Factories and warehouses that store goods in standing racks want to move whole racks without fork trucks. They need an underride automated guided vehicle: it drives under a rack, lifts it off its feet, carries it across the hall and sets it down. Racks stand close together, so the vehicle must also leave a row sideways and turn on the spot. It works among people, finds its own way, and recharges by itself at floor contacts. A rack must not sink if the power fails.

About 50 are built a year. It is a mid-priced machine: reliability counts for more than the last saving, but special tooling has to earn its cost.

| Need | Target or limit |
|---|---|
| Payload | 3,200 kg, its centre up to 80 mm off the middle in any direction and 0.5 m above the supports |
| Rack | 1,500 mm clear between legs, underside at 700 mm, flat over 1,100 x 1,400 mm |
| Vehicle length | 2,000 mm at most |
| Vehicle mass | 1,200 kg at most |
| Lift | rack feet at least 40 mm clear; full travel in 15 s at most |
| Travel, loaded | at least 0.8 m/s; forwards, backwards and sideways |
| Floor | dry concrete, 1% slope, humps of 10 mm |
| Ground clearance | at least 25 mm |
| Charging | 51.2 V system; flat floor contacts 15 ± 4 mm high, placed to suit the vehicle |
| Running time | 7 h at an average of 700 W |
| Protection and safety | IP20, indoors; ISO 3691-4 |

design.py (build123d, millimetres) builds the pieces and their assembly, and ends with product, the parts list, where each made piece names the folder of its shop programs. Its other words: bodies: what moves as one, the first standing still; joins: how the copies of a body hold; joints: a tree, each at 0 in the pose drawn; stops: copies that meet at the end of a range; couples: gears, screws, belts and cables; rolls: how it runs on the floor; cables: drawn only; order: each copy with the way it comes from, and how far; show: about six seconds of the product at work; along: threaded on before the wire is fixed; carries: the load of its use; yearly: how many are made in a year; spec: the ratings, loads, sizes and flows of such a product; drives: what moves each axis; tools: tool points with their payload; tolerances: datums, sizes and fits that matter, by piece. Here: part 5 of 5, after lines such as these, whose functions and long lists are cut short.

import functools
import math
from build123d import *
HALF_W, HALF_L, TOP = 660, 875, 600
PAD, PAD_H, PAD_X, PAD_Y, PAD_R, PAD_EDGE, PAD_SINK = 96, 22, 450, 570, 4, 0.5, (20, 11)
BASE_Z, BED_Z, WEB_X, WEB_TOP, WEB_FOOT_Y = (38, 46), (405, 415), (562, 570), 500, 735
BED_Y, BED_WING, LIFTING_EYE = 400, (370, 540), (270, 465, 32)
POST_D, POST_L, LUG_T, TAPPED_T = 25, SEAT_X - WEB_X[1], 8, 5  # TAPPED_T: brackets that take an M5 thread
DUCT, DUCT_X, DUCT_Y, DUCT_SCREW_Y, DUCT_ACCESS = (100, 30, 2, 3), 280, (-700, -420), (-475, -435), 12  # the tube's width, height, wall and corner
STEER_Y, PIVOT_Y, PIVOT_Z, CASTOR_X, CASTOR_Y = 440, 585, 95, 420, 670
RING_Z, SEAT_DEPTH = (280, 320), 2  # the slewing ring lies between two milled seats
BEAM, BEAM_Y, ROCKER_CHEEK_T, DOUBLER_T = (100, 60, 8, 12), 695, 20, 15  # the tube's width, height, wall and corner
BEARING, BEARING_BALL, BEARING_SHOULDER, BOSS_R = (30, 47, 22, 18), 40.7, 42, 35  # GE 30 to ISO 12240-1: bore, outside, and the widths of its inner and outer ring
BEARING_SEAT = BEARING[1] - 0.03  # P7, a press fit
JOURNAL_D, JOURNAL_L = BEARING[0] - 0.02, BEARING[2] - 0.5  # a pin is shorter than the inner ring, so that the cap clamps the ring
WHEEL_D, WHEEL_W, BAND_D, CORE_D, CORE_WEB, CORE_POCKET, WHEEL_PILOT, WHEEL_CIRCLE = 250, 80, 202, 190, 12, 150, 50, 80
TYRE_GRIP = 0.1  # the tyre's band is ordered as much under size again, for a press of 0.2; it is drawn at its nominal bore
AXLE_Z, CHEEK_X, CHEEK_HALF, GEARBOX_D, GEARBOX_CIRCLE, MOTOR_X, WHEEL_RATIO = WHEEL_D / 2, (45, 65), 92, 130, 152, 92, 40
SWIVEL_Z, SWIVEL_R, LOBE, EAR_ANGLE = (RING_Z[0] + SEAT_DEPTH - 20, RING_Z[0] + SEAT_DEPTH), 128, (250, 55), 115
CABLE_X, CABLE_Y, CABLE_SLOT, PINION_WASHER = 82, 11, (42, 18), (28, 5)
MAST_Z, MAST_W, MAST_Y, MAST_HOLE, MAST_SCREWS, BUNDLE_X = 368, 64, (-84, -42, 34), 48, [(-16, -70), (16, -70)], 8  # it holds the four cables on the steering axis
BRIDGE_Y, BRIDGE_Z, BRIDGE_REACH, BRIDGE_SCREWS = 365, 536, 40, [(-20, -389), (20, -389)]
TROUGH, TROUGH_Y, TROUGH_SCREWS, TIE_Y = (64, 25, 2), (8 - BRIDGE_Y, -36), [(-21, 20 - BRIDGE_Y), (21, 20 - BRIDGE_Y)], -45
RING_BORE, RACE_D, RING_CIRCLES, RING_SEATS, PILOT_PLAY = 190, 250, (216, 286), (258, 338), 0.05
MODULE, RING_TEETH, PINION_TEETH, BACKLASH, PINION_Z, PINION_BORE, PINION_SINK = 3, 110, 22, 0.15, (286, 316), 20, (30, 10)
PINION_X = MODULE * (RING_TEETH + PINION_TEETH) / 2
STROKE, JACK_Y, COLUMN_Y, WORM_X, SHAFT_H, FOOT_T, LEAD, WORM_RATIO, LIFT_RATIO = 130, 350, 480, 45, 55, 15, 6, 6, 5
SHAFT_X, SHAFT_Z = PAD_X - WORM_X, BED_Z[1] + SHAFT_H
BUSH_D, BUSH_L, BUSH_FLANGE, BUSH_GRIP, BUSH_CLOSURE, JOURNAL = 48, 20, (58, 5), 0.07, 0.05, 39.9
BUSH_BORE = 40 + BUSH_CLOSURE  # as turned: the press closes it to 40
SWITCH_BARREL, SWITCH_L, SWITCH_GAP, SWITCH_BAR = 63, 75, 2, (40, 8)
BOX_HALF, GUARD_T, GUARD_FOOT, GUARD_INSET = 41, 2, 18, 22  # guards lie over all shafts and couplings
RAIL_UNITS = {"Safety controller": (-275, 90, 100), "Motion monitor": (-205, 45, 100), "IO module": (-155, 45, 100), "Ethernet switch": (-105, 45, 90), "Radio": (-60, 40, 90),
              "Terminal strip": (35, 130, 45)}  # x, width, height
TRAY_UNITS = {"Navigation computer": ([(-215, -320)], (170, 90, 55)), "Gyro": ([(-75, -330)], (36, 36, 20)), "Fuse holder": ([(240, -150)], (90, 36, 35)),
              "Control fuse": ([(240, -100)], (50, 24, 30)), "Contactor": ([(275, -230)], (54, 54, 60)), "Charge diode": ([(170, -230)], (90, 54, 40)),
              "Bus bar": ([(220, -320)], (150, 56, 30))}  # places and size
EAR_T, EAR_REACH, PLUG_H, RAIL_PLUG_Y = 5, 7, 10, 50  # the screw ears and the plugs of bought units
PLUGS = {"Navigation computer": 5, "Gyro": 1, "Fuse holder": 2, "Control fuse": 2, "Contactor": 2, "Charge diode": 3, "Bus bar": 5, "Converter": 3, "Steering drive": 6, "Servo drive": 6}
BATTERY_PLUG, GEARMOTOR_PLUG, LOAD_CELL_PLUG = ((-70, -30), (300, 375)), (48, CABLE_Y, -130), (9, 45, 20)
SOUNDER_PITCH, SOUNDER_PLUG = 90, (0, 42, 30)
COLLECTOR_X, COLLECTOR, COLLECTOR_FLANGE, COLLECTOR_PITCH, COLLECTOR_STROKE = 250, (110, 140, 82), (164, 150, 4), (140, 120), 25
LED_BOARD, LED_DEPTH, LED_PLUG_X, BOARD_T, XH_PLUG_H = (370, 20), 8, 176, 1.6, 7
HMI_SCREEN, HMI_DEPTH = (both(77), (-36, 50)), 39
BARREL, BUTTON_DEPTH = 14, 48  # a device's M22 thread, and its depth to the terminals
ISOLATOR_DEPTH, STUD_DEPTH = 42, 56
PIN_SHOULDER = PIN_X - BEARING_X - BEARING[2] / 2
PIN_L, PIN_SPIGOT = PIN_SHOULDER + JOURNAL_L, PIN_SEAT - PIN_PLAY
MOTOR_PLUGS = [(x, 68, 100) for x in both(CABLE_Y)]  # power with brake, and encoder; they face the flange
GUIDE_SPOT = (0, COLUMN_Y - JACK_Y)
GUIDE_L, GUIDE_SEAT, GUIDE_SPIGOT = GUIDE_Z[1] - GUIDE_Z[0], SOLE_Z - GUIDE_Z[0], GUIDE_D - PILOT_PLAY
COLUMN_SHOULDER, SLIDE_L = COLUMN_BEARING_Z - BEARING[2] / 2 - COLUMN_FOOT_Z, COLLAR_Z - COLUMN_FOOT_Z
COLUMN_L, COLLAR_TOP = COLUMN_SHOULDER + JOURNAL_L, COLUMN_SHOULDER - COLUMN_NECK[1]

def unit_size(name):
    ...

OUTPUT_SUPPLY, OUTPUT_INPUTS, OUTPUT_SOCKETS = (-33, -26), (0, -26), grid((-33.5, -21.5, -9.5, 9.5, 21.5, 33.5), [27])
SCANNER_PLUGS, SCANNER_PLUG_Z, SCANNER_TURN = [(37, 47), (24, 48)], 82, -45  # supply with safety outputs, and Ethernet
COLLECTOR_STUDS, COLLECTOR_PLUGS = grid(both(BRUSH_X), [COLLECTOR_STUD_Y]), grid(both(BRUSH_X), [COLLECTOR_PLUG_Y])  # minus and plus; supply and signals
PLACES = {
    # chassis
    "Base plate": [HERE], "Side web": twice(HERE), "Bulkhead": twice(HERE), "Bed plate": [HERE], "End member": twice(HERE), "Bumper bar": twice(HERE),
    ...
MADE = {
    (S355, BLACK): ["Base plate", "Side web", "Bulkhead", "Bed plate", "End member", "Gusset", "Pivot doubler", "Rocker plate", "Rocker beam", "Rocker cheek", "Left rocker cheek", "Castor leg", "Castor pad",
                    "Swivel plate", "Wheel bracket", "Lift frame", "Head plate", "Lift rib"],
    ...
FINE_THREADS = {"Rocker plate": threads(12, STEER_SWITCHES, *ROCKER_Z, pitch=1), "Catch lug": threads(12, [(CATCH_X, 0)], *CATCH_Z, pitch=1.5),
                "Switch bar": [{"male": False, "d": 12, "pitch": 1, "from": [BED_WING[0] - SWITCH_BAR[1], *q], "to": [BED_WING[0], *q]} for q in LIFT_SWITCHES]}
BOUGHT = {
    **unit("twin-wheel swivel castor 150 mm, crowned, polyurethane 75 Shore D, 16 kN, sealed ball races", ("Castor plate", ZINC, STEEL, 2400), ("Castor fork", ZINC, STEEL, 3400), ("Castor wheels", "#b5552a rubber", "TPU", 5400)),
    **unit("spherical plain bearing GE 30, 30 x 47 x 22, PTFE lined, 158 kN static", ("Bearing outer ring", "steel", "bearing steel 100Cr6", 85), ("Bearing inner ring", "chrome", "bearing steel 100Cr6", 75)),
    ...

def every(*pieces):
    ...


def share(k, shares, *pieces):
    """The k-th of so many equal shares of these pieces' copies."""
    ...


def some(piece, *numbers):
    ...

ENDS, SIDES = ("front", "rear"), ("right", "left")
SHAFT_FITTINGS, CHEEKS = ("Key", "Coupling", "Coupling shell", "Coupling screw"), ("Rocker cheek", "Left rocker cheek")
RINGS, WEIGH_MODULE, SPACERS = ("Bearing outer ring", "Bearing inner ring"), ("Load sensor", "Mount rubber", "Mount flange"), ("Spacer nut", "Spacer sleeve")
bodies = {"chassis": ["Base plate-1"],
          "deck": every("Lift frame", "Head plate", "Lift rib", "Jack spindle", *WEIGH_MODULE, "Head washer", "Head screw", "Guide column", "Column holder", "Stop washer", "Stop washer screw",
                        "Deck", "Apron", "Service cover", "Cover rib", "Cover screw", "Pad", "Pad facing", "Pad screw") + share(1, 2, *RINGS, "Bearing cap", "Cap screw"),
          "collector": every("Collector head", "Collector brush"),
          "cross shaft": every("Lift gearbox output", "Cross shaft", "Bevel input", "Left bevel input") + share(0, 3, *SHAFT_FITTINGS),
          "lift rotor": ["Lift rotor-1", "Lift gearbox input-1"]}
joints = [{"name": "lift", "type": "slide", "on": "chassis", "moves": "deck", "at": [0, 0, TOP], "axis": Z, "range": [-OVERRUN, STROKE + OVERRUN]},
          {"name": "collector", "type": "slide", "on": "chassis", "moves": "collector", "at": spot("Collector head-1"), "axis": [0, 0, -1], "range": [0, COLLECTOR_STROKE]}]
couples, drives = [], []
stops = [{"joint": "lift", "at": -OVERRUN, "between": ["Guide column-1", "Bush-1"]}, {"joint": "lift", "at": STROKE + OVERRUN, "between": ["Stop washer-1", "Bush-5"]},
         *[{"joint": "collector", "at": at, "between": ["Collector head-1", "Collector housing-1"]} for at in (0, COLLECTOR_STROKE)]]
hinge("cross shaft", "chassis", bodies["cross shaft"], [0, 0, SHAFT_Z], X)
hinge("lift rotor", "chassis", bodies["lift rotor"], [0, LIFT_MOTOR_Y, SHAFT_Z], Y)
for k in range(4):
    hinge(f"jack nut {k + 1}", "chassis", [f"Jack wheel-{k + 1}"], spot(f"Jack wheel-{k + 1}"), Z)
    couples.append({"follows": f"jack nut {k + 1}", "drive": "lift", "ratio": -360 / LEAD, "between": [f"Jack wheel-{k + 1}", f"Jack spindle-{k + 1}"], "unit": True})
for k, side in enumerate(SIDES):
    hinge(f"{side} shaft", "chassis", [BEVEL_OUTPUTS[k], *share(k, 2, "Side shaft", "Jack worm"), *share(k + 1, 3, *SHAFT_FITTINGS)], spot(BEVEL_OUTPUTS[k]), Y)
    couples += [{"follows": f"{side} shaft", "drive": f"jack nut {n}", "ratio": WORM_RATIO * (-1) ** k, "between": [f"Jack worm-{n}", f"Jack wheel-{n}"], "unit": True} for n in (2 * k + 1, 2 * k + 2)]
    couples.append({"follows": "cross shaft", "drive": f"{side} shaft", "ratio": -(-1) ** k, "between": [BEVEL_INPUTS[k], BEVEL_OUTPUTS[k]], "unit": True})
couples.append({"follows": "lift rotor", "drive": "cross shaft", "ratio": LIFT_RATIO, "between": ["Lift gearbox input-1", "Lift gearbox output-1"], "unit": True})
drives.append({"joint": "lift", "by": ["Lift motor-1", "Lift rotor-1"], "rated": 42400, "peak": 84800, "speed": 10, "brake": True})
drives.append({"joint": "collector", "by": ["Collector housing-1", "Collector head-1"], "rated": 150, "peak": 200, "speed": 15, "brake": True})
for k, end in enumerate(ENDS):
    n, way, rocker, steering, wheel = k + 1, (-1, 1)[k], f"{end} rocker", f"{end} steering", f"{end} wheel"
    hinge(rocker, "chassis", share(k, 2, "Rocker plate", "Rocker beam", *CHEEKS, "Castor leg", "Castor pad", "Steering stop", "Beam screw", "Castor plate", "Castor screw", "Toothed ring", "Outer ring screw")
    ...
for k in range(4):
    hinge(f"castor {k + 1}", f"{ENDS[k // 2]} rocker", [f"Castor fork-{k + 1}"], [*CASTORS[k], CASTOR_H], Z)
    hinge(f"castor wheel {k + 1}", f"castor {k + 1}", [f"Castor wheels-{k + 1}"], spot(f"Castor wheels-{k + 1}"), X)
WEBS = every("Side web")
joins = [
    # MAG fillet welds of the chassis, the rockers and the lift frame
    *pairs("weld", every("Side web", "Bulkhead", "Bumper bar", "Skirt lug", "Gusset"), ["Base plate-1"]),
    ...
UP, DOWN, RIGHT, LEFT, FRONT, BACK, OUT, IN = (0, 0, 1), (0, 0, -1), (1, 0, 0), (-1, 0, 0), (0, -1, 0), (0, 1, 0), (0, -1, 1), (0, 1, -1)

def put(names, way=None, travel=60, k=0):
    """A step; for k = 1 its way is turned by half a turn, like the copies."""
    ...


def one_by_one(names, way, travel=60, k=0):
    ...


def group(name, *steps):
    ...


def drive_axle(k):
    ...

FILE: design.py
def lay_shaft(n, shaft, along, aside):
    """The n-th shaft, with its keys and couplings, is brought under the two stubs from the side and raised to them."""
    return [group(f"shaft {n}", put(shaft), put(some("Key", 2 * n - 1, 2 * n), UP, 20), put(f"Coupling-{2 * n - 1}", [-v for v in along]), put(f"Coupling-{2 * n}", along)),
            {"put": [f"@shaft {n}"], "path": [[0, 0, -10], [40 * v for v in aside], [0, 0, 150]]}]


def lift_drive():
    """Jacks and gearboxes are screwed down first, and the spindles are turned until all heads stand level; each can be changed by itself."""
    ways = [(RIGHT, FRONT), (LEFT, FRONT), (FRONT, LEFT), (BACK, LEFT), (BACK, RIGHT), (FRONT, RIGHT)]
    return [group("lift gearmotor", put(every("Lift gearbox", "Lift gearbox output", "Lift gearbox input")), put(every("Lift motor", "Lift rotor"), BACK, 100), put(share(2, 3, "Motor screw"), BACK, 220)),
            put("@lift gearmotor", UP, 200), put(every("Bevel box", "Bevel input", "Bevel output"), UP, 200), put(every("Left bevel box", "Left bevel input", "Left bevel output"), UP, 200),
            *[put(share(k, 4, "Jack housing", "Jack worm", "Jack wheel", "Jack spindle"), UP, 320) for k in range(4)], put(every("Jack foot screw", "Bevel box screw"), UP, 200),
            *[step for k, shaft in enumerate(every("Cross shaft", "Side shaft")) for step in lay_shaft(k + 1, shaft, *ways[k])],
            put(every("Coupling shell"), UP), put(every("Coupling screw"), UP), *[put(share(k, 4, *WEIGH_MODULE), UP) for k in range(4)],
            put(every("Cross guard", "Side guard"), UP, 150), put(every("Guard screw"), UP, 150)]


def spacers(numbers, way, k):
    return [put([f"{piece}-{13 * k + n}" for piece in SPACERS], way, 30, k) for n in numbers]


def lit_skirt(name, skirt, nuts, diffusers, boards, way, k):
    slid, inward, tapes = FRONT if way == RIGHT else RIGHT, [-v for v in way], every("End tape", "Side tape")
    return [*[group(f"light {b}", put(d), put(f"LED board-{b}", slid, 450), put(tapes[2 * b - 2:2 * b], way, 20, k)) for d, b in zip(diffusers, boards)],
            group(name, put(skirt), *spacers(nuts, inward, k), *[put(f"@light {b}", inward, 40, k) for b in boards])]


def skirts(k):
    mine = lambda *pieces: share(k, 2, *pieces)
    washers, screws, end, side = mine("Skirt washer"), mine("Skirt screw"), ENDS[k], SIDES[k]
    return [group(f"{end} lower skirt", put(mine("End slot floor")), put(mine("End slot wall"), UP), put(mine("Lower end skirt"), FRONT, 150, k)),
            group(f"{side} lower skirt", put(mine("Side slot floor")), put(mine("Side slot wall"), UP), put(mine("Lower side skirt"), RIGHT, k=k)),
            *lit_skirt(f"{end} upper skirt", mine("Upper end skirt"), (1, 2, 3), mine("End diffuser"), (2 * k + 1, 2 * k + 2), FRONT, k),
            *lit_skirt(f"{side} plain skirt", mine("Upper side skirt"), [4], [f"Side diffuser-{2 * k + 1}"], [2 * k + 5], RIGHT, k),
            *lit_skirt(f"{side} notched skirt", mine("Notched side skirt"), [5], [f"Side diffuser-{2 * k + 2}"], [2 * k + 6], RIGHT, k),
            put(f"@{end} lower skirt", FRONT, 200, k), put(f"@{end} upper skirt", FRONT, 120, k), put(washers[:4], FRONT, k=k), put(screws[:4], FRONT, k=k),
            *one_by_one([f"@{side} {which} skirt" for which in ("lower", "plain", "notched")], RIGHT, 120, k), put(washers[4:], RIGHT, k=k), put(screws[4:], RIGHT, k=k)]


def screw_shell(k):
    screws = share(k, 2, "Shell screw")
    return [put(share(k, 2, "Slope screw"), OUT, 200, k), put(screws[:3], FRONT, k=k), put(screws[3:], RIGHT, k=k), put(share(k, 2, "Oval plug", "Hatch"), RIGHT, k=k), put(share(k, 2, "Hatch screw"), RIGHT, k=k)]


def stop_button(n, k=0):
    return [put([f"Emergency stop body-{n}", f"Emergency stop button-{n}"], OUT, k=k), put(f"Button nut-{n}", IN, k=k)]


LEGEND_SCREWS, CLIPS = every("Legend screw"), every("Panel clip")
order = [
    group("chassis", put("Base plate-1"), put(every("Bulkhead"), UP, 400), put(every("Battery rail"), UP, 200), *[put(WEBS[k], RIGHT, 120, k) for k in (0, 1)], put(every("Gusset"), UP, 480),
          put(every("Bumper bar", "Skirt lug"), UP, 480), put(every("End member"), UP, 300), put("Bed plate-1", UP, 120), put("Switch bar-1", UP, 200), put("Catch lug-1", RIGHT),
          *[step for k in (0, 1) for step in (put(share(k, 2, "Pivot doubler", "Shell bracket") + share(k, 2, "Skirt post")[2:], RIGHT, 120, k), put(share(k, 2, "Skirt post")[:2], FRONT, 120, k), put(share(k, 2, "Slope stay"), UP, 200))]),
    *drive_axle(0), *drive_axle(1),
    put("@chassis"), put("Bay grommet-1", FRONT), put(every("Bed grommet"), UP), *[put(share(k, 2, "Web grommet"), RIGHT, 100, k) for k in (0, 1)],
    *[step for k in (0, 1) for step in spacers(range(6, 14), LEFT, k)],
    put(some("Limit switch", 5, 6), LEFT, 100), put(some("Switch nut", 5, 6), LEFT, 30),
    put("@front axle", DOWN, 420), put("@rear axle", DOWN, 420),
    *[group(f"stop {n}", put(f"Stop sleeve-{n}"), put(f"Stop buffer-{n}", RIGHT, k=n > 2)) for n in range(1, 5)],
    *[step for k in (0, 1) for step in (put(share(k, 2, "Pivot shim"), RIGHT, 100, k), put(share(k, 2, "Pivot pin"), RIGHT, 150, k), put(share(k, 2, "Pin screw"), RIGHT, 100, k),
                                        put(share(k, 4, "Bearing cap"), LEFT, 40, k), put(share(k, 4, "Cap screw"), LEFT, 60, k),
                                        *one_by_one([f"@stop {2 * k + n}" for n in (1, 2)], LEFT, 40, k), put(share(k, 2, "Rocker stop screw"), LEFT, 60, k))],
    *[put(share(k, 4, "Castor plate", "Castor fork", "Castor wheels"), DOWN, 220) for k in range(4)], put(every("Castor screw"), DOWN, 230),
    put(every("Collector housing", "Collector head", "Collector brush"), DOWN, 120), put(every("Collector screw"), DOWN),
    *[group(f"sole {k + 1}", put(share(k, 4, "Sole plate")), put(share(k, 4, "Levelling screw"), UP)) for k in range(4)],
    *one_by_one([f"@sole {n}" for n in range(1, 5)], UP, 200), put(every("Sole screw"), UP, 200), *[{"put": [name], "in_place": "poured"} for name in every("Chock")],
    *[group(f"guide {n}", put(f"Guide housing-{n}"), put(f"Grease nipple-{n}", RIGHT, k=n > 2), put(f"Bush-{n}", UP), put(f"Bush-{n + 4}", DOWN), put(f"Guide column-{n}", UP, 260), put(f"Stop washer-{n}", DOWN), put(some("Stop washer screw", n), DOWN)) for n in range(1, 5)],
    *one_by_one([f"@guide {n}" for n in range(1, 5)], UP, 360), put(every("Guide screw"), UP, 200),
    put(every("Heat plate"), UP, 200), *lift_drive(),
    group("control tray", put("Control tray-1"), put(every("Standoff"), DOWN), put("DIN rail-1", UP), put(every("Rail screw"), UP), put(every(*RAIL_UNITS), UP, 40),
          put(every(*TRAY_UNITS, "Output board"), UP, 120), put(every("Unit screw", "Board screw"), UP, 120)),
    put("@control tray", UP, 200), put(every("Shelf pillar"), UP, 150), put(every("Tray screw", "Converter", "Steering drive", "Servo drive"), UP, 200), put(every("Drive screw"), UP, 200),
    put(every("Cable duct", "Cable bridge", "Cable shelf", "Tie bar"), UP, 200), put(every("Duct screw", "Bridge screw", "Shelf screw"), UP, 150), put(every("Cable trough"), UP, 100), put(every("Trough screw"), UP),
    *[group(f"pillar {n}", put(f"Scanner pillar-{n}"), put(f"Pillar nut-{n}", DOWN, 30)) for n in range(1, 7)], *one_by_one([f"@pillar {n}" for n in range(1, 7)], UP, 30),
    *[step for k in (0, 1) for step in (
        group(f"{ENDS[k]} scanner", put(share(k, 2, "Scanner plate")), put(share(k, 2, "Safety scanner"), UP), put(share(k, 2, "Scanner screw"), DOWN)),
        {"put": [f"@{ENDS[k]} scanner"], "path": [[0, 0, 6], [-200 * (-1) ** k, 0, 0]]},
        *[{"put": [screw], "path": [[0, 0, 25], [100 * v * (-1) ** k for v in way]]} for screw, way in zip(share(k, 2, "Scanner plate screw"), (FRONT, LEFT, LEFT))],
        put(share(k, 2, "Sounder"), RIGHT, 100, k), put(share(k, 2, "Sounder screw"), RIGHT, 100, k))],
    put(every("Battery slide"), RIGHT, 1250), put(every("Slide screw"), UP), put("Battery-1", RIGHT, 1250), put(every("Battery screw"), RIGHT, 100), put("Battery catch-1", UP),
    group("lift frame", put("Lift frame-1"), put(every("Head plate"), DOWN), put(every("Lift rib"), DOWN)),
    *[group(f"holder {k + 1}", put(share(k, 4, "Column holder")), put(share(k + 4, 8, *RINGS), UP)) for k in range(4)],
    *one_by_one([f"@holder {n}" for n in range(1, 5)], UP), put(share(1, 2, "Bearing cap"), UP), put(share(1, 2, "Cap screw"), UP),
    # The frame is screwed on with the deck down, where its wide holes find the columns' holders and the jacks' mounts.
    put("@lift frame", UP, 100), put(every("Head washer"), UP), put(every("Head screw"), UP),
    *skirts(0), *skirts(1),
    group("shell", put("Shell end-1"), put("Right cheek-1", UP, 200), put("Left cheek-1", UP, 200), *[put(f"Shell side-{k + 1}", RIGHT, 200, k) for k in (0, 1)], put("Shell end-2", BACK, 250), put("Right cheek-2", UP, 200),
          put("Left cheek-2", UP, 200), put(every("Shell corner"), UP), *[put(f"Hatch frame-{k + 1}", LEFT, k=k) for k in (0, 1)]),
    group("shell with nuts", put("@shell"), put(share(0, 2, "Panel nut") + every("Blank nut"), IN, 20), put(share(1, 2, "Panel nut"), IN, 20, 1)),
    put("@shell with nuts", UP, 420), *screw_shell(0), *screw_shell(1),
    group("left panel", put("Left panel-1"), put("Left legend plate-1", OUT), put(LEGEND_SCREWS[:4], OUT), put(every("Touch panel", "Touch screen"), OUT, 80), put(CLIPS[:2], RIGHT, 10), put(CLIPS[2:], LEFT, 10),
          *stop_button(1), put(every("Start bezel", "Start button"), OUT), put(every("Halt bezel", "Halt button"), OUT), put(some("Button nut", 5, 6), IN), put("Antenna-1", OUT), put("Antenna nut-1", IN)),
    group("right panel", put("Right panel-1"), put(every("Right legend plate", "Port cover"), OUT), put(LEGEND_SCREWS[4:], OUT), *stop_button(2), put(every("Selector bezel", "Selector knob"), OUT),
          put(every("Network socket", "Pilot lamp", "Pendant socket") + ["Antenna-2"], OUT), put(every("Pendant screw"), OUT), put(some("Button nut", 7, 8) + ["Lamp nut-1", "Antenna nut-2"], IN),
          put(every("Isolator", "Isolator knob"), IN, 80), put(every("Isolator screw"), OUT)),
    group("rear panel", put("Rear panel-1"), *stop_button(3, 1), *stop_button(4, 1)),
    *one_by_one(["@left panel", "@right panel", "Blank panel-1"], OUT, 200), put(share(0, 2, "Panel screw", "Panel corner screw") + every("Blank screw"), OUT, 200),
    put("@rear panel", OUT, 200, 1), put(share(1, 2, "Panel screw", "Panel corner screw"), OUT, 200, 1),
    group("deck", put("Deck-1"), *one_by_one(every("Apron"), DOWN)),
    group("cover", put("Service cover-1"), put(every("Cover rib"), DOWN)),
    put("@deck", UP, 170), put(every("Pad"), UP), put(every("Pad facing"), UP), put("@cover", UP), put(every("Pad screw", "Cover screw"), UP),
]

# ---------------------------------------------------------------- The harness
# The cables lie along the chassis and the tray, cross the lift shaft on the back of its guards, and reach the drives on the two shelves.
# They are tied to these, or to one another, every 150 to 250 mm; the ties are left out
# A lead is the start of a cable: points from a plug outward, each with the body that carries it.
def lead(copy, at, way=UP, body="chassis", length=1):
    piece, _, number = copy.rpartition("-")
    return [(body, (PLACES[piece][int(number) - 1] * Pos(Vector(at) + Vector(way).normalized() * s)).position) for s in (0, length)]


def top_plug(copy, k, shift=0):
    """The k-th plug on a unit with screw ears."""
    piece = copy.rpartition("-")[0]
    (w, _, h), count = unit_size(piece), PLUGS[piece]
    return lead(copy, ((k - (count - 1) / 2) * w / count + shift, 0, h + PLUG_H))


def coil_plug():
    _, d, h = unit_size("Contactor")
    return lead("Contactor-1", (0, 6 - d / 2, h))


def rail_plug(piece, way, x, z):
    return lead(f"{piece}-1", (x, way[1] * RAIL_PLUG_Y, z), way)


def panel_plug(copy, depth, at=(0, 0), length=25):
    return lead(copy, (*at, -depth), DOWN, length=length)


def board_plug(at):
    return lead("Output board-1", (*at, BOARD_T + XH_PLUG_H))


def strip_plug(n, way):
    return lead(f"LED board-{n}", (way * LED_PLUG_X, 0, -XH_PLUG_H), DOWN)


def battery_plug(x, z):
    return lead("Battery-1", (WEB_X[1] + x, BATTERY_PLUG[0][0], z), FRONT)


def scanner_plug(n, k):
    return lead(f"Safety scanner-{n}", (*SCANNER_PLUGS[k], SCANNER_PLUG_Z))


def isolator_stud(x, lane):
    """Round into the right-hand duct."""
    studs = panel_plug("Isolator-1", STUD_DEPTH, (x, 0), length=30)
    return studs + [("chassis", Vector(DUCT_X + lane, y, BED_Z[1] + 13)) for y in (DUCT_Y[0] - 32, DUCT_Y[0])]


def collector_plug(at):
    return lead("Collector housing-1", (*at, COLLECTOR[2] + PLUG_H))


def switch_plug(n):
    return lead(f"Limit switch-{n}", (0, 0, SWITCH_L))


FREE_SPAN = None  # stands for the body at a corner that the cable rounds as it likes, between two bodies


def rocker_switch_plug(n, z):
    """It sways with the rocker, in a loose bend that ends over the bed plate's edge."""
    end = (n - 1) // 2
    x, y, _ = plug = switch_plug(n)[0][1]
    return [(f"{ENDS[end]} rocker", plug), (FREE_SPAN, Vector(x, y, z)), *[("chassis", Vector(x, (-1) ** end * (step - BED_Y), z)) for step in (0, 1)]]


LANES, LANE_Z, MAST_BEND_Z = (BUNDLE_X, 21), BRIDGE_Z + 9, (320, 331)  # motor cables and encoder cables side by side in the trough, and the corners of their S under the mast


def steered_plug(k, side, way):
    """From a motor of a drive unit, through the swivel plate and the ring to the mast, which grips it on the steering axis.
    From there it lies loose for 510 mm, in a wide bend and along the trough: full lock twists it by 200 degrees a metre, of the 360 that it is made for."""
    x, y, z = (MOTOR_X + MOTOR_PLUGS[1][2], MOTOR_PLUGS[1][0], AXLE_Z + MOTOR_PLUGS[1][1]) if side > 0 else (GEARMOTOR_PLUG[0] - PINION_X, GEARMOTOR_PLUG[1], SWIVEL_Z[0] + GEARMOTOR_PLUG[2])
    y, slot, near, lane = way * y, side * CABLE_X, side * BUNDLE_X, side * LANES[way < 0]
    turning = [(x, y, z), (slot, y, z), (slot, y, MAST_BEND_Z[0]), (near, y, MAST_BEND_Z[1]), (near, y, MAST_Z + TAPPED_T + 3)]
    fixed = [(lane, STEER_Y + TROUGH_Y[0], LANE_Z), (lane, STEER_Y + TIE_Y, LANE_Z)]
    return [(body, (PLACES["Swivel plate"][k] * Pos(q)).position) for body, points in ((f"{ENDS[k]} steering", turning), (FREE_SPAN, [(lane, y, LANE_Z)]), ("chassis", fixed)) for q in points]


def lift_motor_plug(k):
    return lead("Lift motor-1", MOTOR_PLUGS[k], DOWN)


def cell_plug(n, way):
    x, reach, z = LOAD_CELL_PLUG
    return lead(f"Load sensor-{n}", (way * x, reach, z), BACK, "deck")


def deck_lead(n, way):
    """Under the lift frame's rib; a coiled length, which the stroke draws out by 25 mm, spans from there along the side guards."""
    plug, lane, z = cell_plug(n, way)[0], way * (SHAFT_X - 17), SHAFT_Z + BOX_HALF + 7
    x, y, _ = plug[1]
    spans = (("deck", [(x, y - 20, plug[1].Z), (x, y - 40, z), (x, y - 65, z), (lane, y - 65, z), (lane, y - 85, z)]), (FREE_SPAN, [(lane, 0, z)]), ("chassis", [(lane, -100, z), (lane, -101, z)]))
    return [plug] + [(body, Vector(q)) for body, points in spans for q in points]


def cable(kind, start, end, legs=""):
    """From one lead to another, by legs along the axes: 'z520' runs to that height, and 'z' to the height of the end. Its fixed bends have a radius of three diameters."""
    (d, colour), corners = kind, list(start)
    for leg in legs.split():
        here = list(corners[-1][1])
        for step in leg.split(","):
            k = "xyz".index(step[0])
            here[k] = float(step[1:]) if step[1:] else list(end[-1][1])[k]
        corners.append(("chassis", Vector(here)))
    corners += end[-2::-1]
    ways = [(b - a).normalized() for (_, a), (_, b) in zip(corners, corners[1:])]
    points = [(*corners[0], ways[0])]
    for (last, _), (body, corner), (following, _), before, after in zip(corners, corners[1:], corners[2:], ways, ways[1:]):
        reach = 3.1 * d * math.tan(math.radians(before.get_angle(after)) / 2)
        if FREE_SPAN in (last, following):
            points.append((body, corner, before))
        elif body is not FREE_SPAN and reach > 0.1:
            points += [(body, corner - before * reach, before), (body, corner + after * reach, after)]
    points.append((*corners[-1], ways[-1]))
    return {"d": d, "finish": f"{colour} plastic", "through": [[body, [round(v, 1) for v in at], [round(v, 3) for v in way]] for body, at, way in points]}


PLUS_25, MINUS_25, PLUS_4, MINUS_4 = (10, "red"), (10, "black"), (5, "red"), (5, "black")  # single cores, by their mm2
PLUS_1, MINUS_1 = (2.5, "red"), (2.5, "blue")
FEED_6, FEED_2, MOTOR_6, MOTOR_1 = (12, "black"), (8, "black"), (13, "orange"), (9, "orange")  # twin feeders, and motor cables with a brake pair
ENCODER, DRIVE_BUS, SCANNER_LINE, ETHERNET, SUPPLY, SIGNAL, COAX = (7, "green"), (7, "purple"), (7, "yellow"), (6, "green"), (5, "blue"), (5, "grey"), (4, "black")
SAFETY, MONITOR, IO, SWITCH, TERMINALS = "Safety controller", "Motion monitor", "IO module", "Ethernet switch", "Terminal strip"

# Rails
#   51.2 V, 150 A: battery with its own fuse, main fuse, isolator, contactor, bus bar; 25 mm2.
#   51.2 V, 20 A: from the isolator's side of the contactor through the control fuse to the converter; 4 mm2. The selector switches the converter, so that off is off.
#   51.2 V, 60 A for charging: collector, charge diode, main fuse; 25 mm2. The diode keeps the brushes dead, and blocks a station that is wired the wrong way round:
#     charger and full battery then add up to 117 V, of its 200. A flat battery is changed through the hatch.
#   24 V, 20 A: converter, fused terminal strip, and from there each control, the touch panel, the collector's actuator and the output board (2 A).
# Motors, each with its brake pair in the motor cable, and its encoder on a cable of its own to the same drive
#   front and rear wheel: servo drives 1, 2; 35 A, 90 A peak for 2 s; 4 x 6 mm2
#   lift: servo drive 3; 44 A, 90 A peak for 2 s; 4 x 6 mm2
#   front and rear steering: steering drives 1, 2; 10 A, 28 A peak; 4 x 1.5 mm2
#   The drive bus runs from the safety controller through all five: logic supply, CAN, two channels of safe stop, and the brake release.
# Inputs
#   safety controller: four stop buttons, start, two scanners with their supply, pendant, four steering and two lift limit switches.
#     A stop ramps the drives down (SS1), then takes their torque off, lets their brakes fall, and opens the contactor.
#     To tow a dead vehicle, 24 V from outside at the pendant's socket lifts the brakes of wheels and steering.
#   motion monitor: the safety encoders of both wheels and both steerings, passed on by their drives; by these the safety controller limits the speed and picks the scanner fields.
#   I/O module: halt, charger present, the collector's end switches (no travel unless it is up), and four load cells, which refuse a lift over 3,200 kg or, at that load, more than 80 mm off centre;
#     it drives the collector, the pilot lamp and the output board.
#   navigation computer: gyro, battery management; by Ethernet the controls, radio, touch panel, service socket, and the range data of both scanners,
#     which it matches to a map of the hall and to the legs of rack and charger.
# Outputs: the output board switches four pairs of light strips and two sounders. Nothing has a fan.
# No cable crosses the apron's path: they pass under the bed plate, or through the two ducts.
cables = [
    # battery and charging
    cable(PLUS_25, battery_plug(38, 365), top_plug("Fuse holder-1", 1), "y-220 x360 z500 x y z"),
    cable(MINUS_25, battery_plug(22, 365), top_plug("Bus bar-1", 4, 6), "y-165 x360 z500 y x z"),
    cable(PLUS_25, isolator_stud(-16, -12), top_plug("Fuse holder-1", 0, 8), "y-355 x335 y z500 x z"),
    cable(PLUS_25, isolator_stud(16, 32), top_plug("Contactor-1", 1, 4), "y-370 z525 x,y z"),
    cable(PLUS_25, top_plug("Contactor-1", 0, -4), top_plug("Bus bar-1", 4, -6), "z525 x,y z"),
    cable(PLUS_25, collector_plug(COLLECTOR_STUDS[1]), top_plug("Charge diode-1", 0), "z165 x425 y-145 z390 x355 z510 x y z"),
    cable(PLUS_25, top_plug("Charge diode-1", 2), top_plug("Fuse holder-1", 0, -8), "z505 x,y z"),
    cable(MINUS_25, collector_plug(COLLECTOR_STUDS[0]), top_plug("Bus bar-1", 3, 6), "z165 y-120 x355 z375 y-245 z500 x y z"),
    cable(SUPPLY, collector_plug(COLLECTOR_PLUGS[0]), rail_plug(TERMINALS, FRONT, 55, 24), "z155 x275 y-120 x365 z360 y-185 z x310 y-265 x y"),
    cable(SIGNAL, collector_plug(COLLECTOR_PLUGS[1]), rail_plug(IO, FRONT, -12, 24), "z150 x315 z90 y-120 x-210 z395 x-315 y-245 x-355 z x y"),
    # feeders of the drives and the converter
    cable(FEED_6, top_plug("Bus bar-1", 2, -4), top_plug("Servo drive-1", 5), "z532 y-40 x,y60 y z"),
    cable(FEED_6, top_plug("Bus bar-1", 0), top_plug("Servo drive-2", 5), "z532 y20 x y z"),
    cable(FEED_6, top_plug("Bus bar-1", 1), top_plug("Servo drive-3", 5), "z532 y140 x,y z"),
    cable(FEED_2, top_plug("Bus bar-1", 3, -6), top_plug("Steering drive-2", 5, 6), "z535 y0 x340 y x z"),
    cable(FEED_2, top_plug("Steering drive-2", 5, -6), top_plug("Steering drive-1", 5), "z515 y285 x65 y360 x y z"),
    cable(PLUS_4, top_plug("Contactor-1", 1, -6), top_plug("Control fuse-1", 1), "z520 x320 y-170 x y z"),
    cable(PLUS_4, top_plug("Control fuse-1", 0), top_plug("Converter-1", 2, 10), "z478 y-55 x170 z535 y30 x-65 y z495 x z"),
    cable(MINUS_4, top_plug("Bus bar-1", 2, 7), top_plug("Converter-1", 2, -10), "z530 x180 y140 x-65 z461 y260 z495 x y z"),
    cable(FEED_2, top_plug("Converter-1", 1), rail_plug(TERMINALS, BACK, 50, 24), "z515 y195 x-40 z570 y40 z520 x20 y-65 x z y"),
    # motors and encoders
    cable(MOTOR_6, steered_plug(0, 1, 1), top_plug("Servo drive-1", 0), "y-4 x y z"),
    cable(ENCODER, steered_plug(0, 1, -1), top_plug("Servo drive-1", 1), "y-20 x y z"),
    cable(MOTOR_6, steered_plug(1, 1, 1), top_plug("Servo drive-2", 0), "y4 x y z"),
    cable(ENCODER, steered_plug(1, 1, -1), top_plug("Servo drive-2", 1), "y20 x y z"),
    cable(MOTOR_6, lift_motor_plug(0), top_plug("Servo drive-3", 0), "y65 x220 z545 y x z"),
    cable(ENCODER, lift_motor_plug(1), top_plug("Servo drive-3", 1), "y190 x z535 y z"),
    cable(MOTOR_1, steered_plug(0, -1, 1), top_plug("Steering drive-1", 0), "y-12 x-340 y x z"),
    cable(ENCODER, steered_plug(0, -1, -1), top_plug("Steering drive-1", 1), "y-20 x-70 y-105 z455 x-320 z535 y200 x y z"),
    cable(MOTOR_1, steered_plug(1, -1, 1), top_plug("Steering drive-2", 0), "y12 x80 y300 x,y z"),
    cable(ENCODER, steered_plug(1, -1, -1), top_plug("Steering drive-2", 1), "y20 x70 y x z"),
    cable(ENCODER, top_plug("Servo drive-1", 2), rail_plug(MONITOR, BACK, 10, 55), "z505 y55 x40 z555 y-55 z x y"),
    cable(ENCODER, top_plug("Servo drive-2", 2), rail_plug(MONITOR, BACK, -10, 80), "z500 y55 x-295 z555 y-55 z x y"),
    cable(ENCODER, top_plug("Steering drive-1", 2), rail_plug(MONITOR, BACK, 10, 80), "z y190 z555 x-285 y-55 x z y"),
    cable(ENCODER, top_plug("Steering drive-2", 2), rail_plug(MONITOR, BACK, -10, 55), "z500 y400 z555 x25 y0 x y-55 z y"),
    # drive bus, contactor coil and charger present
    cable(DRIVE_BUS, rail_plug(SAFETY, BACK, 35, 80), top_plug("Servo drive-2", 3), "y-55 z555 y55 x z501 y z"),
    cable(DRIVE_BUS, top_plug("Servo drive-2", 4), top_plug("Steering drive-1", 3), "z500 x-240 y x z"),
    cable(DRIVE_BUS, top_plug("Steering drive-1", 4), top_plug("Steering drive-2", 3), "z500 y360 x95 y410 x y z"),
    cable(DRIVE_BUS, top_plug("Steering drive-2", 4), top_plug("Servo drive-3", 3), "z500 x170 y x z"),
    cable(DRIVE_BUS, top_plug("Servo drive-3", 4), top_plug("Servo drive-1", 3), "z510 x170 y x z"),
    cable(SUPPLY, rail_plug(SAFETY, FRONT, 35, 24), rail_plug(MONITOR, FRONT, 10, 24), "y-235 x y"),
    cable(SIGNAL, rail_plug(SAFETY, BACK, 20, 24), coil_plug(), "y-60 x110 y-255 z500 y-295 z465 x z500 y z"),
    cable(SIGNAL, top_plug("Charge diode-1", 1), rail_plug(IO, FRONT, 14, 50), "z510 x130 y-170 z x-35 y-210 z515 x y-250 z y"),
    # 24 V and Ethernet on the tray
    cable(SUPPLY, rail_plug(TERMINALS, BACK, -19, 24), rail_plug(SAFETY, BACK, 35, 24), "y-95 z485 y-55 x-185 y-95 z x y"),
    cable(SUPPLY, rail_plug(TERMINALS, BACK, -31, 24), rail_plug(IO, BACK, 0, 24), "y-70 x y"),
    cable(SUPPLY, rail_plug(TERMINALS, BACK, -43, 24), rail_plug(SWITCH, BACK, 0, 24), "y-85 x y"),
    cable(SUPPLY, rail_plug(TERMINALS, BACK, -55, 24), rail_plug("Radio", BACK, 0, 24), "y-95 x y"),
    cable(SUPPLY, rail_plug(TERMINALS, FRONT, -55, 24), top_plug("Navigation computer-1", 4, 6), "y-270 x z515 y z"),
    cable(SUPPLY, rail_plug(TERMINALS, FRONT, 20, 24), board_plug(OUTPUT_SUPPLY), "y-295 x z485 y z"),
    cable(SIGNAL, top_plug("Gyro-1", 0), top_plug("Navigation computer-1", 4, -6), "z505 y-280 x y z"),
    cable(SIGNAL, battery_plug(30, 335), top_plug("Navigation computer-1", 3), "y-195 z375 x365 z470 x-35 z525 x y z"),
    cable(ETHERNET, rail_plug(SWITCH, FRONT, -12, 70), top_plug("Navigation computer-1", 2), "y-280 x z530 y z"),
    cable(ETHERNET, rail_plug(SWITCH, BACK, 12, 70), rail_plug("Radio", BACK, 10, 70), "y-95 x y"),
    cable(ETHERNET, rail_plug(SWITCH, BACK, -12, 45), rail_plug(IO, BACK, -12, 45), "y-95 x y"),
    cable(ETHERNET, rail_plug(SWITCH, BACK, 12, 45), rail_plug(SAFETY, BACK, 35, 45), "y-85 x y"),
    cable(SUPPLY, rail_plug(IO, FRONT, 14, 24), board_plug(OUTPUT_INPUTS), "y-260 z485 x y z"),
    # scanners, stop buttons, limit switches and load cells
    cable(SCANNER_LINE, scanner_plug(1, 0), rail_plug(SAFETY, FRONT, -35, 50), "z225 x-580 y-625 z380 y-240 x-365 z x y"),
    cable(SCANNER_LINE, scanner_plug(2, 0), rail_plug(SAFETY, BACK, 15, 80), "z225 x580 y625 z380 y160 x365 z530 y-65 z430 x z y"),
    cable(ETHERNET, scanner_plug(1, 1), rail_plug(SWITCH, FRONT, -12, 45), "z375 x-275 z425 y-370 z x y"),
    cable(ETHERNET, scanner_plug(2, 1), rail_plug(SWITCH, BACK, -12, 70), "z410 x580 y160 z370 x355 z425 y65 x-160 z530 y-55 x z y"),
    cable(SIGNAL, panel_plug("Emergency stop body-1", BUTTON_DEPTH), rail_plug(SAFETY, FRONT, -35, 80), "x y-275 z y"),
    cable(SIGNAL, panel_plug("Emergency stop body-2", BUTTON_DEPTH), rail_plug(SAFETY, FRONT, -20, 80), "x400 z470 y-820 x-180 z434.4 x-255 y-705 x y-380 z y"),
    cable(SIGNAL, panel_plug("Emergency stop body-3", BUTTON_DEPTH), rail_plug(SAFETY, BACK, -5, 80), "y740 x410 y790 z360 x-580 y170 x-365 z525 y-65 z465 x z y"),
    cable(SIGNAL, panel_plug("Emergency stop body-4", BUTTON_DEPTH), rail_plug(SAFETY, BACK, -35, 80), "y715 z470 x-580 z380 y160 x-365 z515 y-55 z465 y-95 z x y"),
    cable(SIGNAL, rocker_switch_plug(1, 430), rail_plug(SAFETY, FRONT, -5, 80), "y-360 z470 x120 z430 y-235 x z y"),
    cable(SIGNAL, rocker_switch_plug(2, 430), rail_plug(SAFETY, FRONT, 10, 80), "y-360 z490 x-40 z430 y-260 x-225 z x y"),
    cable(SIGNAL, rocker_switch_plug(3, 530), rail_plug(SAFETY, BACK, -35, 50), "y340 x-220 y195 x y-60 z y"),
    cable(SIGNAL, rocker_switch_plug(4, 530), rail_plug(SAFETY, BACK, -20, 50), "y365 x-335 y-60 z x y"),
    cable(SIGNAL, switch_plug(5), rail_plug(SAFETY, FRONT, 25, 80), "x325 y-440 z400 y-360 x-175 y-410 z y-235 x y"),
    cable(SIGNAL, switch_plug(6), rail_plug(SAFETY, FRONT, 35, 60), "x225 z425 y-370 x40 z y-280 x y"),
    cable(SIGNAL, cell_plug(1, 1), cell_plug(2, -1)),
    cable(SIGNAL, cell_plug(3, 1), cell_plug(4, -1)),
    cable(SIGNAL, deck_lead(2, 1), rail_plug(IO, BACK, 12, 80), "y-120 x350 y-55 z465 x-195 z x y"),
    cable(SIGNAL, deck_lead(3, -1), rail_plug(IO, BACK, -12, 80), "y-120 x z555 y-85 z y"),
    # control panel
    cable(SUPPLY, panel_plug("Touch panel-1", HMI_DEPTH + 12, (-6, 0)), rail_plug(TERMINALS, FRONT, -40, 24), "z425 y-370 z490 y-310 x-125 z x y"),
    cable(ETHERNET, panel_plug("Touch panel-1", HMI_DEPTH + 12, (6, 0)), rail_plug(SWITCH, FRONT, 0, 70), "z425 y-370 z y-330 x y"),

    cable(ETHERNET, panel_plug("Network socket-1", BARREL), rail_plug(SWITCH, FRONT, 12, 70), "x185 z425 y-710 x245 y-355 x-35 y-245 x z y"),
    cable(DRIVE_BUS, panel_plug("Pendant socket-1", 20), rail_plug(SAFETY, FRONT, 10, 50), "x240 z510 y-710 z430 y-360 x-110 y-270 x-215 z520 x z y"),
    cable(SIGNAL, panel_plug("Start bezel-1", BUTTON_DEPTH), rail_plug(SAFETY, FRONT, -15, 50), "x-250 z425 y-370 x-330 y-270 x z y"),
    cable(SIGNAL, panel_plug("Halt bezel-1", BUTTON_DEPTH), rail_plug(IO, FRONT, -12, 80), "z390 x-240 z430 y-380 x z y"),
    cable(SIGNAL, panel_plug("Selector bezel-1", BUTTON_DEPTH), top_plug("Converter-1", 0), "z435 x260 y-355 z475 x180 y-205 x-30 z515 y130 x y z"),
    cable(PLUS_1, panel_plug("Pilot lamp-1", 20, (-2.5, 0), length=16), rail_plug(IO, FRONT, 5, 80), "y-705 x320 z435 y-260 x-45 y-230 z x y"),
    cable(MINUS_1, panel_plug("Pilot lamp-1", 20, (2.5, 0), length=28), rail_plug(IO, FRONT, 15, 80), "x265 z435 y-360 z460 y-295 x105 y-225 x-110 z x y"),
    cable(COAX, panel_plug("Antenna-1", 16), rail_plug("Radio", FRONT, -10, 70), "x-395 y-760 z480 x-305 z435 y-230 x z y"),
    cable(COAX, panel_plug("Antenna-2", 16), rail_plug("Radio", FRONT, 10, 70), "y-710 x300 z435 y-265 x y-230 z y"),
    # light strips and sounders
    cable(SIGNAL, board_plug(OUTPUT_SOCKETS[0]), strip_plug(8, -1), "z480 x-365 y z380 x-580 z x"),
    cable(SIGNAL, board_plug(OUTPUT_SOCKETS[1]), strip_plug(7, 1), "z455 y-225 x-365 z380 x-580 z480 y160 z y x"),
    cable(SIGNAL, board_plug(OUTPUT_SOCKETS[4]), strip_plug(6, -1), "z465 x365 y-230 z365 x580 z480 y150 z y x"),
    cable(SIGNAL, board_plug(OUTPUT_SOCKETS[5]), strip_plug(5, 1), "z455 x220 y-175 x365 z365 x580 z y x"),
    cable(SIGNAL, strip_plug(8, 1), strip_plug(1, -1), "x-590 y-800 x y"),
    cable(SIGNAL, strip_plug(7, -1), strip_plug(4, 1), "x-575 y795 x y"),
    cable(SIGNAL, strip_plug(6, 1), strip_plug(3, -1), "x590 y800 x y"),
    cable(SIGNAL, strip_plug(5, -1), strip_plug(2, 1), "x575 y-795 x y"),
    cable(SIGNAL, board_plug(OUTPUT_SOCKETS[2]), lead("Sounder-2", SOUNDER_PLUG, BACK), "z465 y-230 z425 x-360 z375 x-595 z505 x-555 y540 x y z"),
    cable(SIGNAL, board_plug(OUTPUT_SOCKETS[3]), lead("Sounder-1", SOUNDER_PLUG, BACK), "z475 x145 y-355 z435.6 x295 y-725 z505 x y z"),
]

# The faces that are held closer than the rest: a point on each, its band and its roughness
FITS = [("Guide housing", [0, 0, BUSH_L / 2], "H7", 1.6), ("Guide column", [JOURNAL / 2, 0, SLIDE_L / 2], "h6", 0.4),
        ("Guide housing", [GUIDE_SPIGOT / 2, 0, GUIDE_SEAT / 2], "h7", 1.6), ("Sole plate", [*GUIDE_SPOT, 0], "H7", 1.6),
        ("Guide column", [JOURNAL_D / 2, 0, COLUMN_L - JOURNAL_L / 2], "h6", 0.8), ("Column holder", [BEARING_SEAT / 2, 0, -BEARING[3] / 2], "js7", 1.6),
        ("Bush", [(BUSH_D + BUSH_GRIP) / 2, 0, -BUSH_L / 2], "js6", 0.8), ("Bush", [BUSH_BORE / 2, 0, -BUSH_L / 2], "H7", 0.8),
        *[(cheek, [0, BEARING_SEAT / 2, 0], "js7", 1.6) for cheek in CHEEKS], ("Pivot doubler", [0, 0, DOUBLER_T / 2], "H7", 1.6),
        ("Pivot pin", [JOURNAL_D / 2, 0, -PIN_SHOULDER - BEARING[2] / 2], "h6", 0.8), ("Pivot pin", [PIN_SPIGOT / 2, 0, -PIN_SHOULDER / 2], "h7", 1.6),
        ("Swivel plate", [-PINION_X, 0, sum(SWIVEL_Z) / 2], "H7", 1.6), ("Swivel plate", [(RING_BORE - PILOT_PLAY) / 2, 0, RING_Z[0] + SEAT_DEPTH / 2], "h8", 1.6),
        ("Rocker plate", [(RACE_D - PILOT_PLAY) / 2, 0, RING_Z[1] - SEAT_DEPTH / 2], "h8", 1.6), ("Wheel bracket", [0, 0, 10], "H8", 1.6),
        ("Pinion", [-PINION_BORE / 2, 0, 10], "H7", 0.8), ("Wheel core", [(CORE_D + TYRE_GRIP) / 2, 0, WHEEL_W / 2], "js7", 1.6)]

product = {
    "name": "Underride automated guided vehicle",
    "yearly": 50,
    "pieces": {**{name: {"folder": name.lower().replace(" ", "_"), "material": material, "finish": finish, **({"threads": FINE_THREADS[name]} if name in FINE_THREADS else {})}
                  for (material, finish), names in MADE.items() for name in names}, **BOUGHT},
    "bodies": bodies,
    "joins": joins,
    "joints": joints,
    "stops": stops,
    "couples": couples,
    "drives": drives,
    "rolls": {"along": [0, -1, 0], "wheels": [[f"{end} wheel", f"Tyre-{k + 1}"] for k, end in enumerate(ENDS)] + [[f"castor wheel {n}", f"Castor wheels-{n}"] for n in range(1, 5)]},
    "tools": [{"on": "Lift frame-1", "at": [0, 0, TOP + PAD_H], "payload_kg": 3200}],
    "carries": [{"on": every("Pad"), "newtons": 31400}],
    "tolerances": {piece: {"general": "ISO 2768-mK", "features": [{"at": at, "size": size, "ra": ra} for name, at, size, ra in FITS if name == piece]} for piece, *_ in FITS},
    "cables": cables,
    "order": order,
    "show": [{"light": True, "seconds": 0.3},
             {"move": {"roll": 700}, "seconds": 1.3},
             {"move": {"lift": STROKE}, "seconds": 1.3},
             {"move": {"front steering": 90, "rear steering": 90, **{f"castor {n}": 90 for n in range(1, 5)}}, "seconds": 0.8},
             {"move": {"front steering": 0, "rear steering": 0, **{f"castor {n}": 0 for n in range(1, 5)}}, "seconds": 0.8},
             {"move": {"roll": 1400}, "seconds": 1.3},
             {"move": {"lift": 0}, "seconds": 1},
             {"move": {"collector": COLLECTOR_STROKE}, "seconds": 0.3}],
    "spec": {"size": [2 * HALF_W, 2 * HALF_L, TOP + PAD_H], "grams": 1050000, "volts": 51.2, "watts": 700, "run_hours": 7, "ip": 20},
}
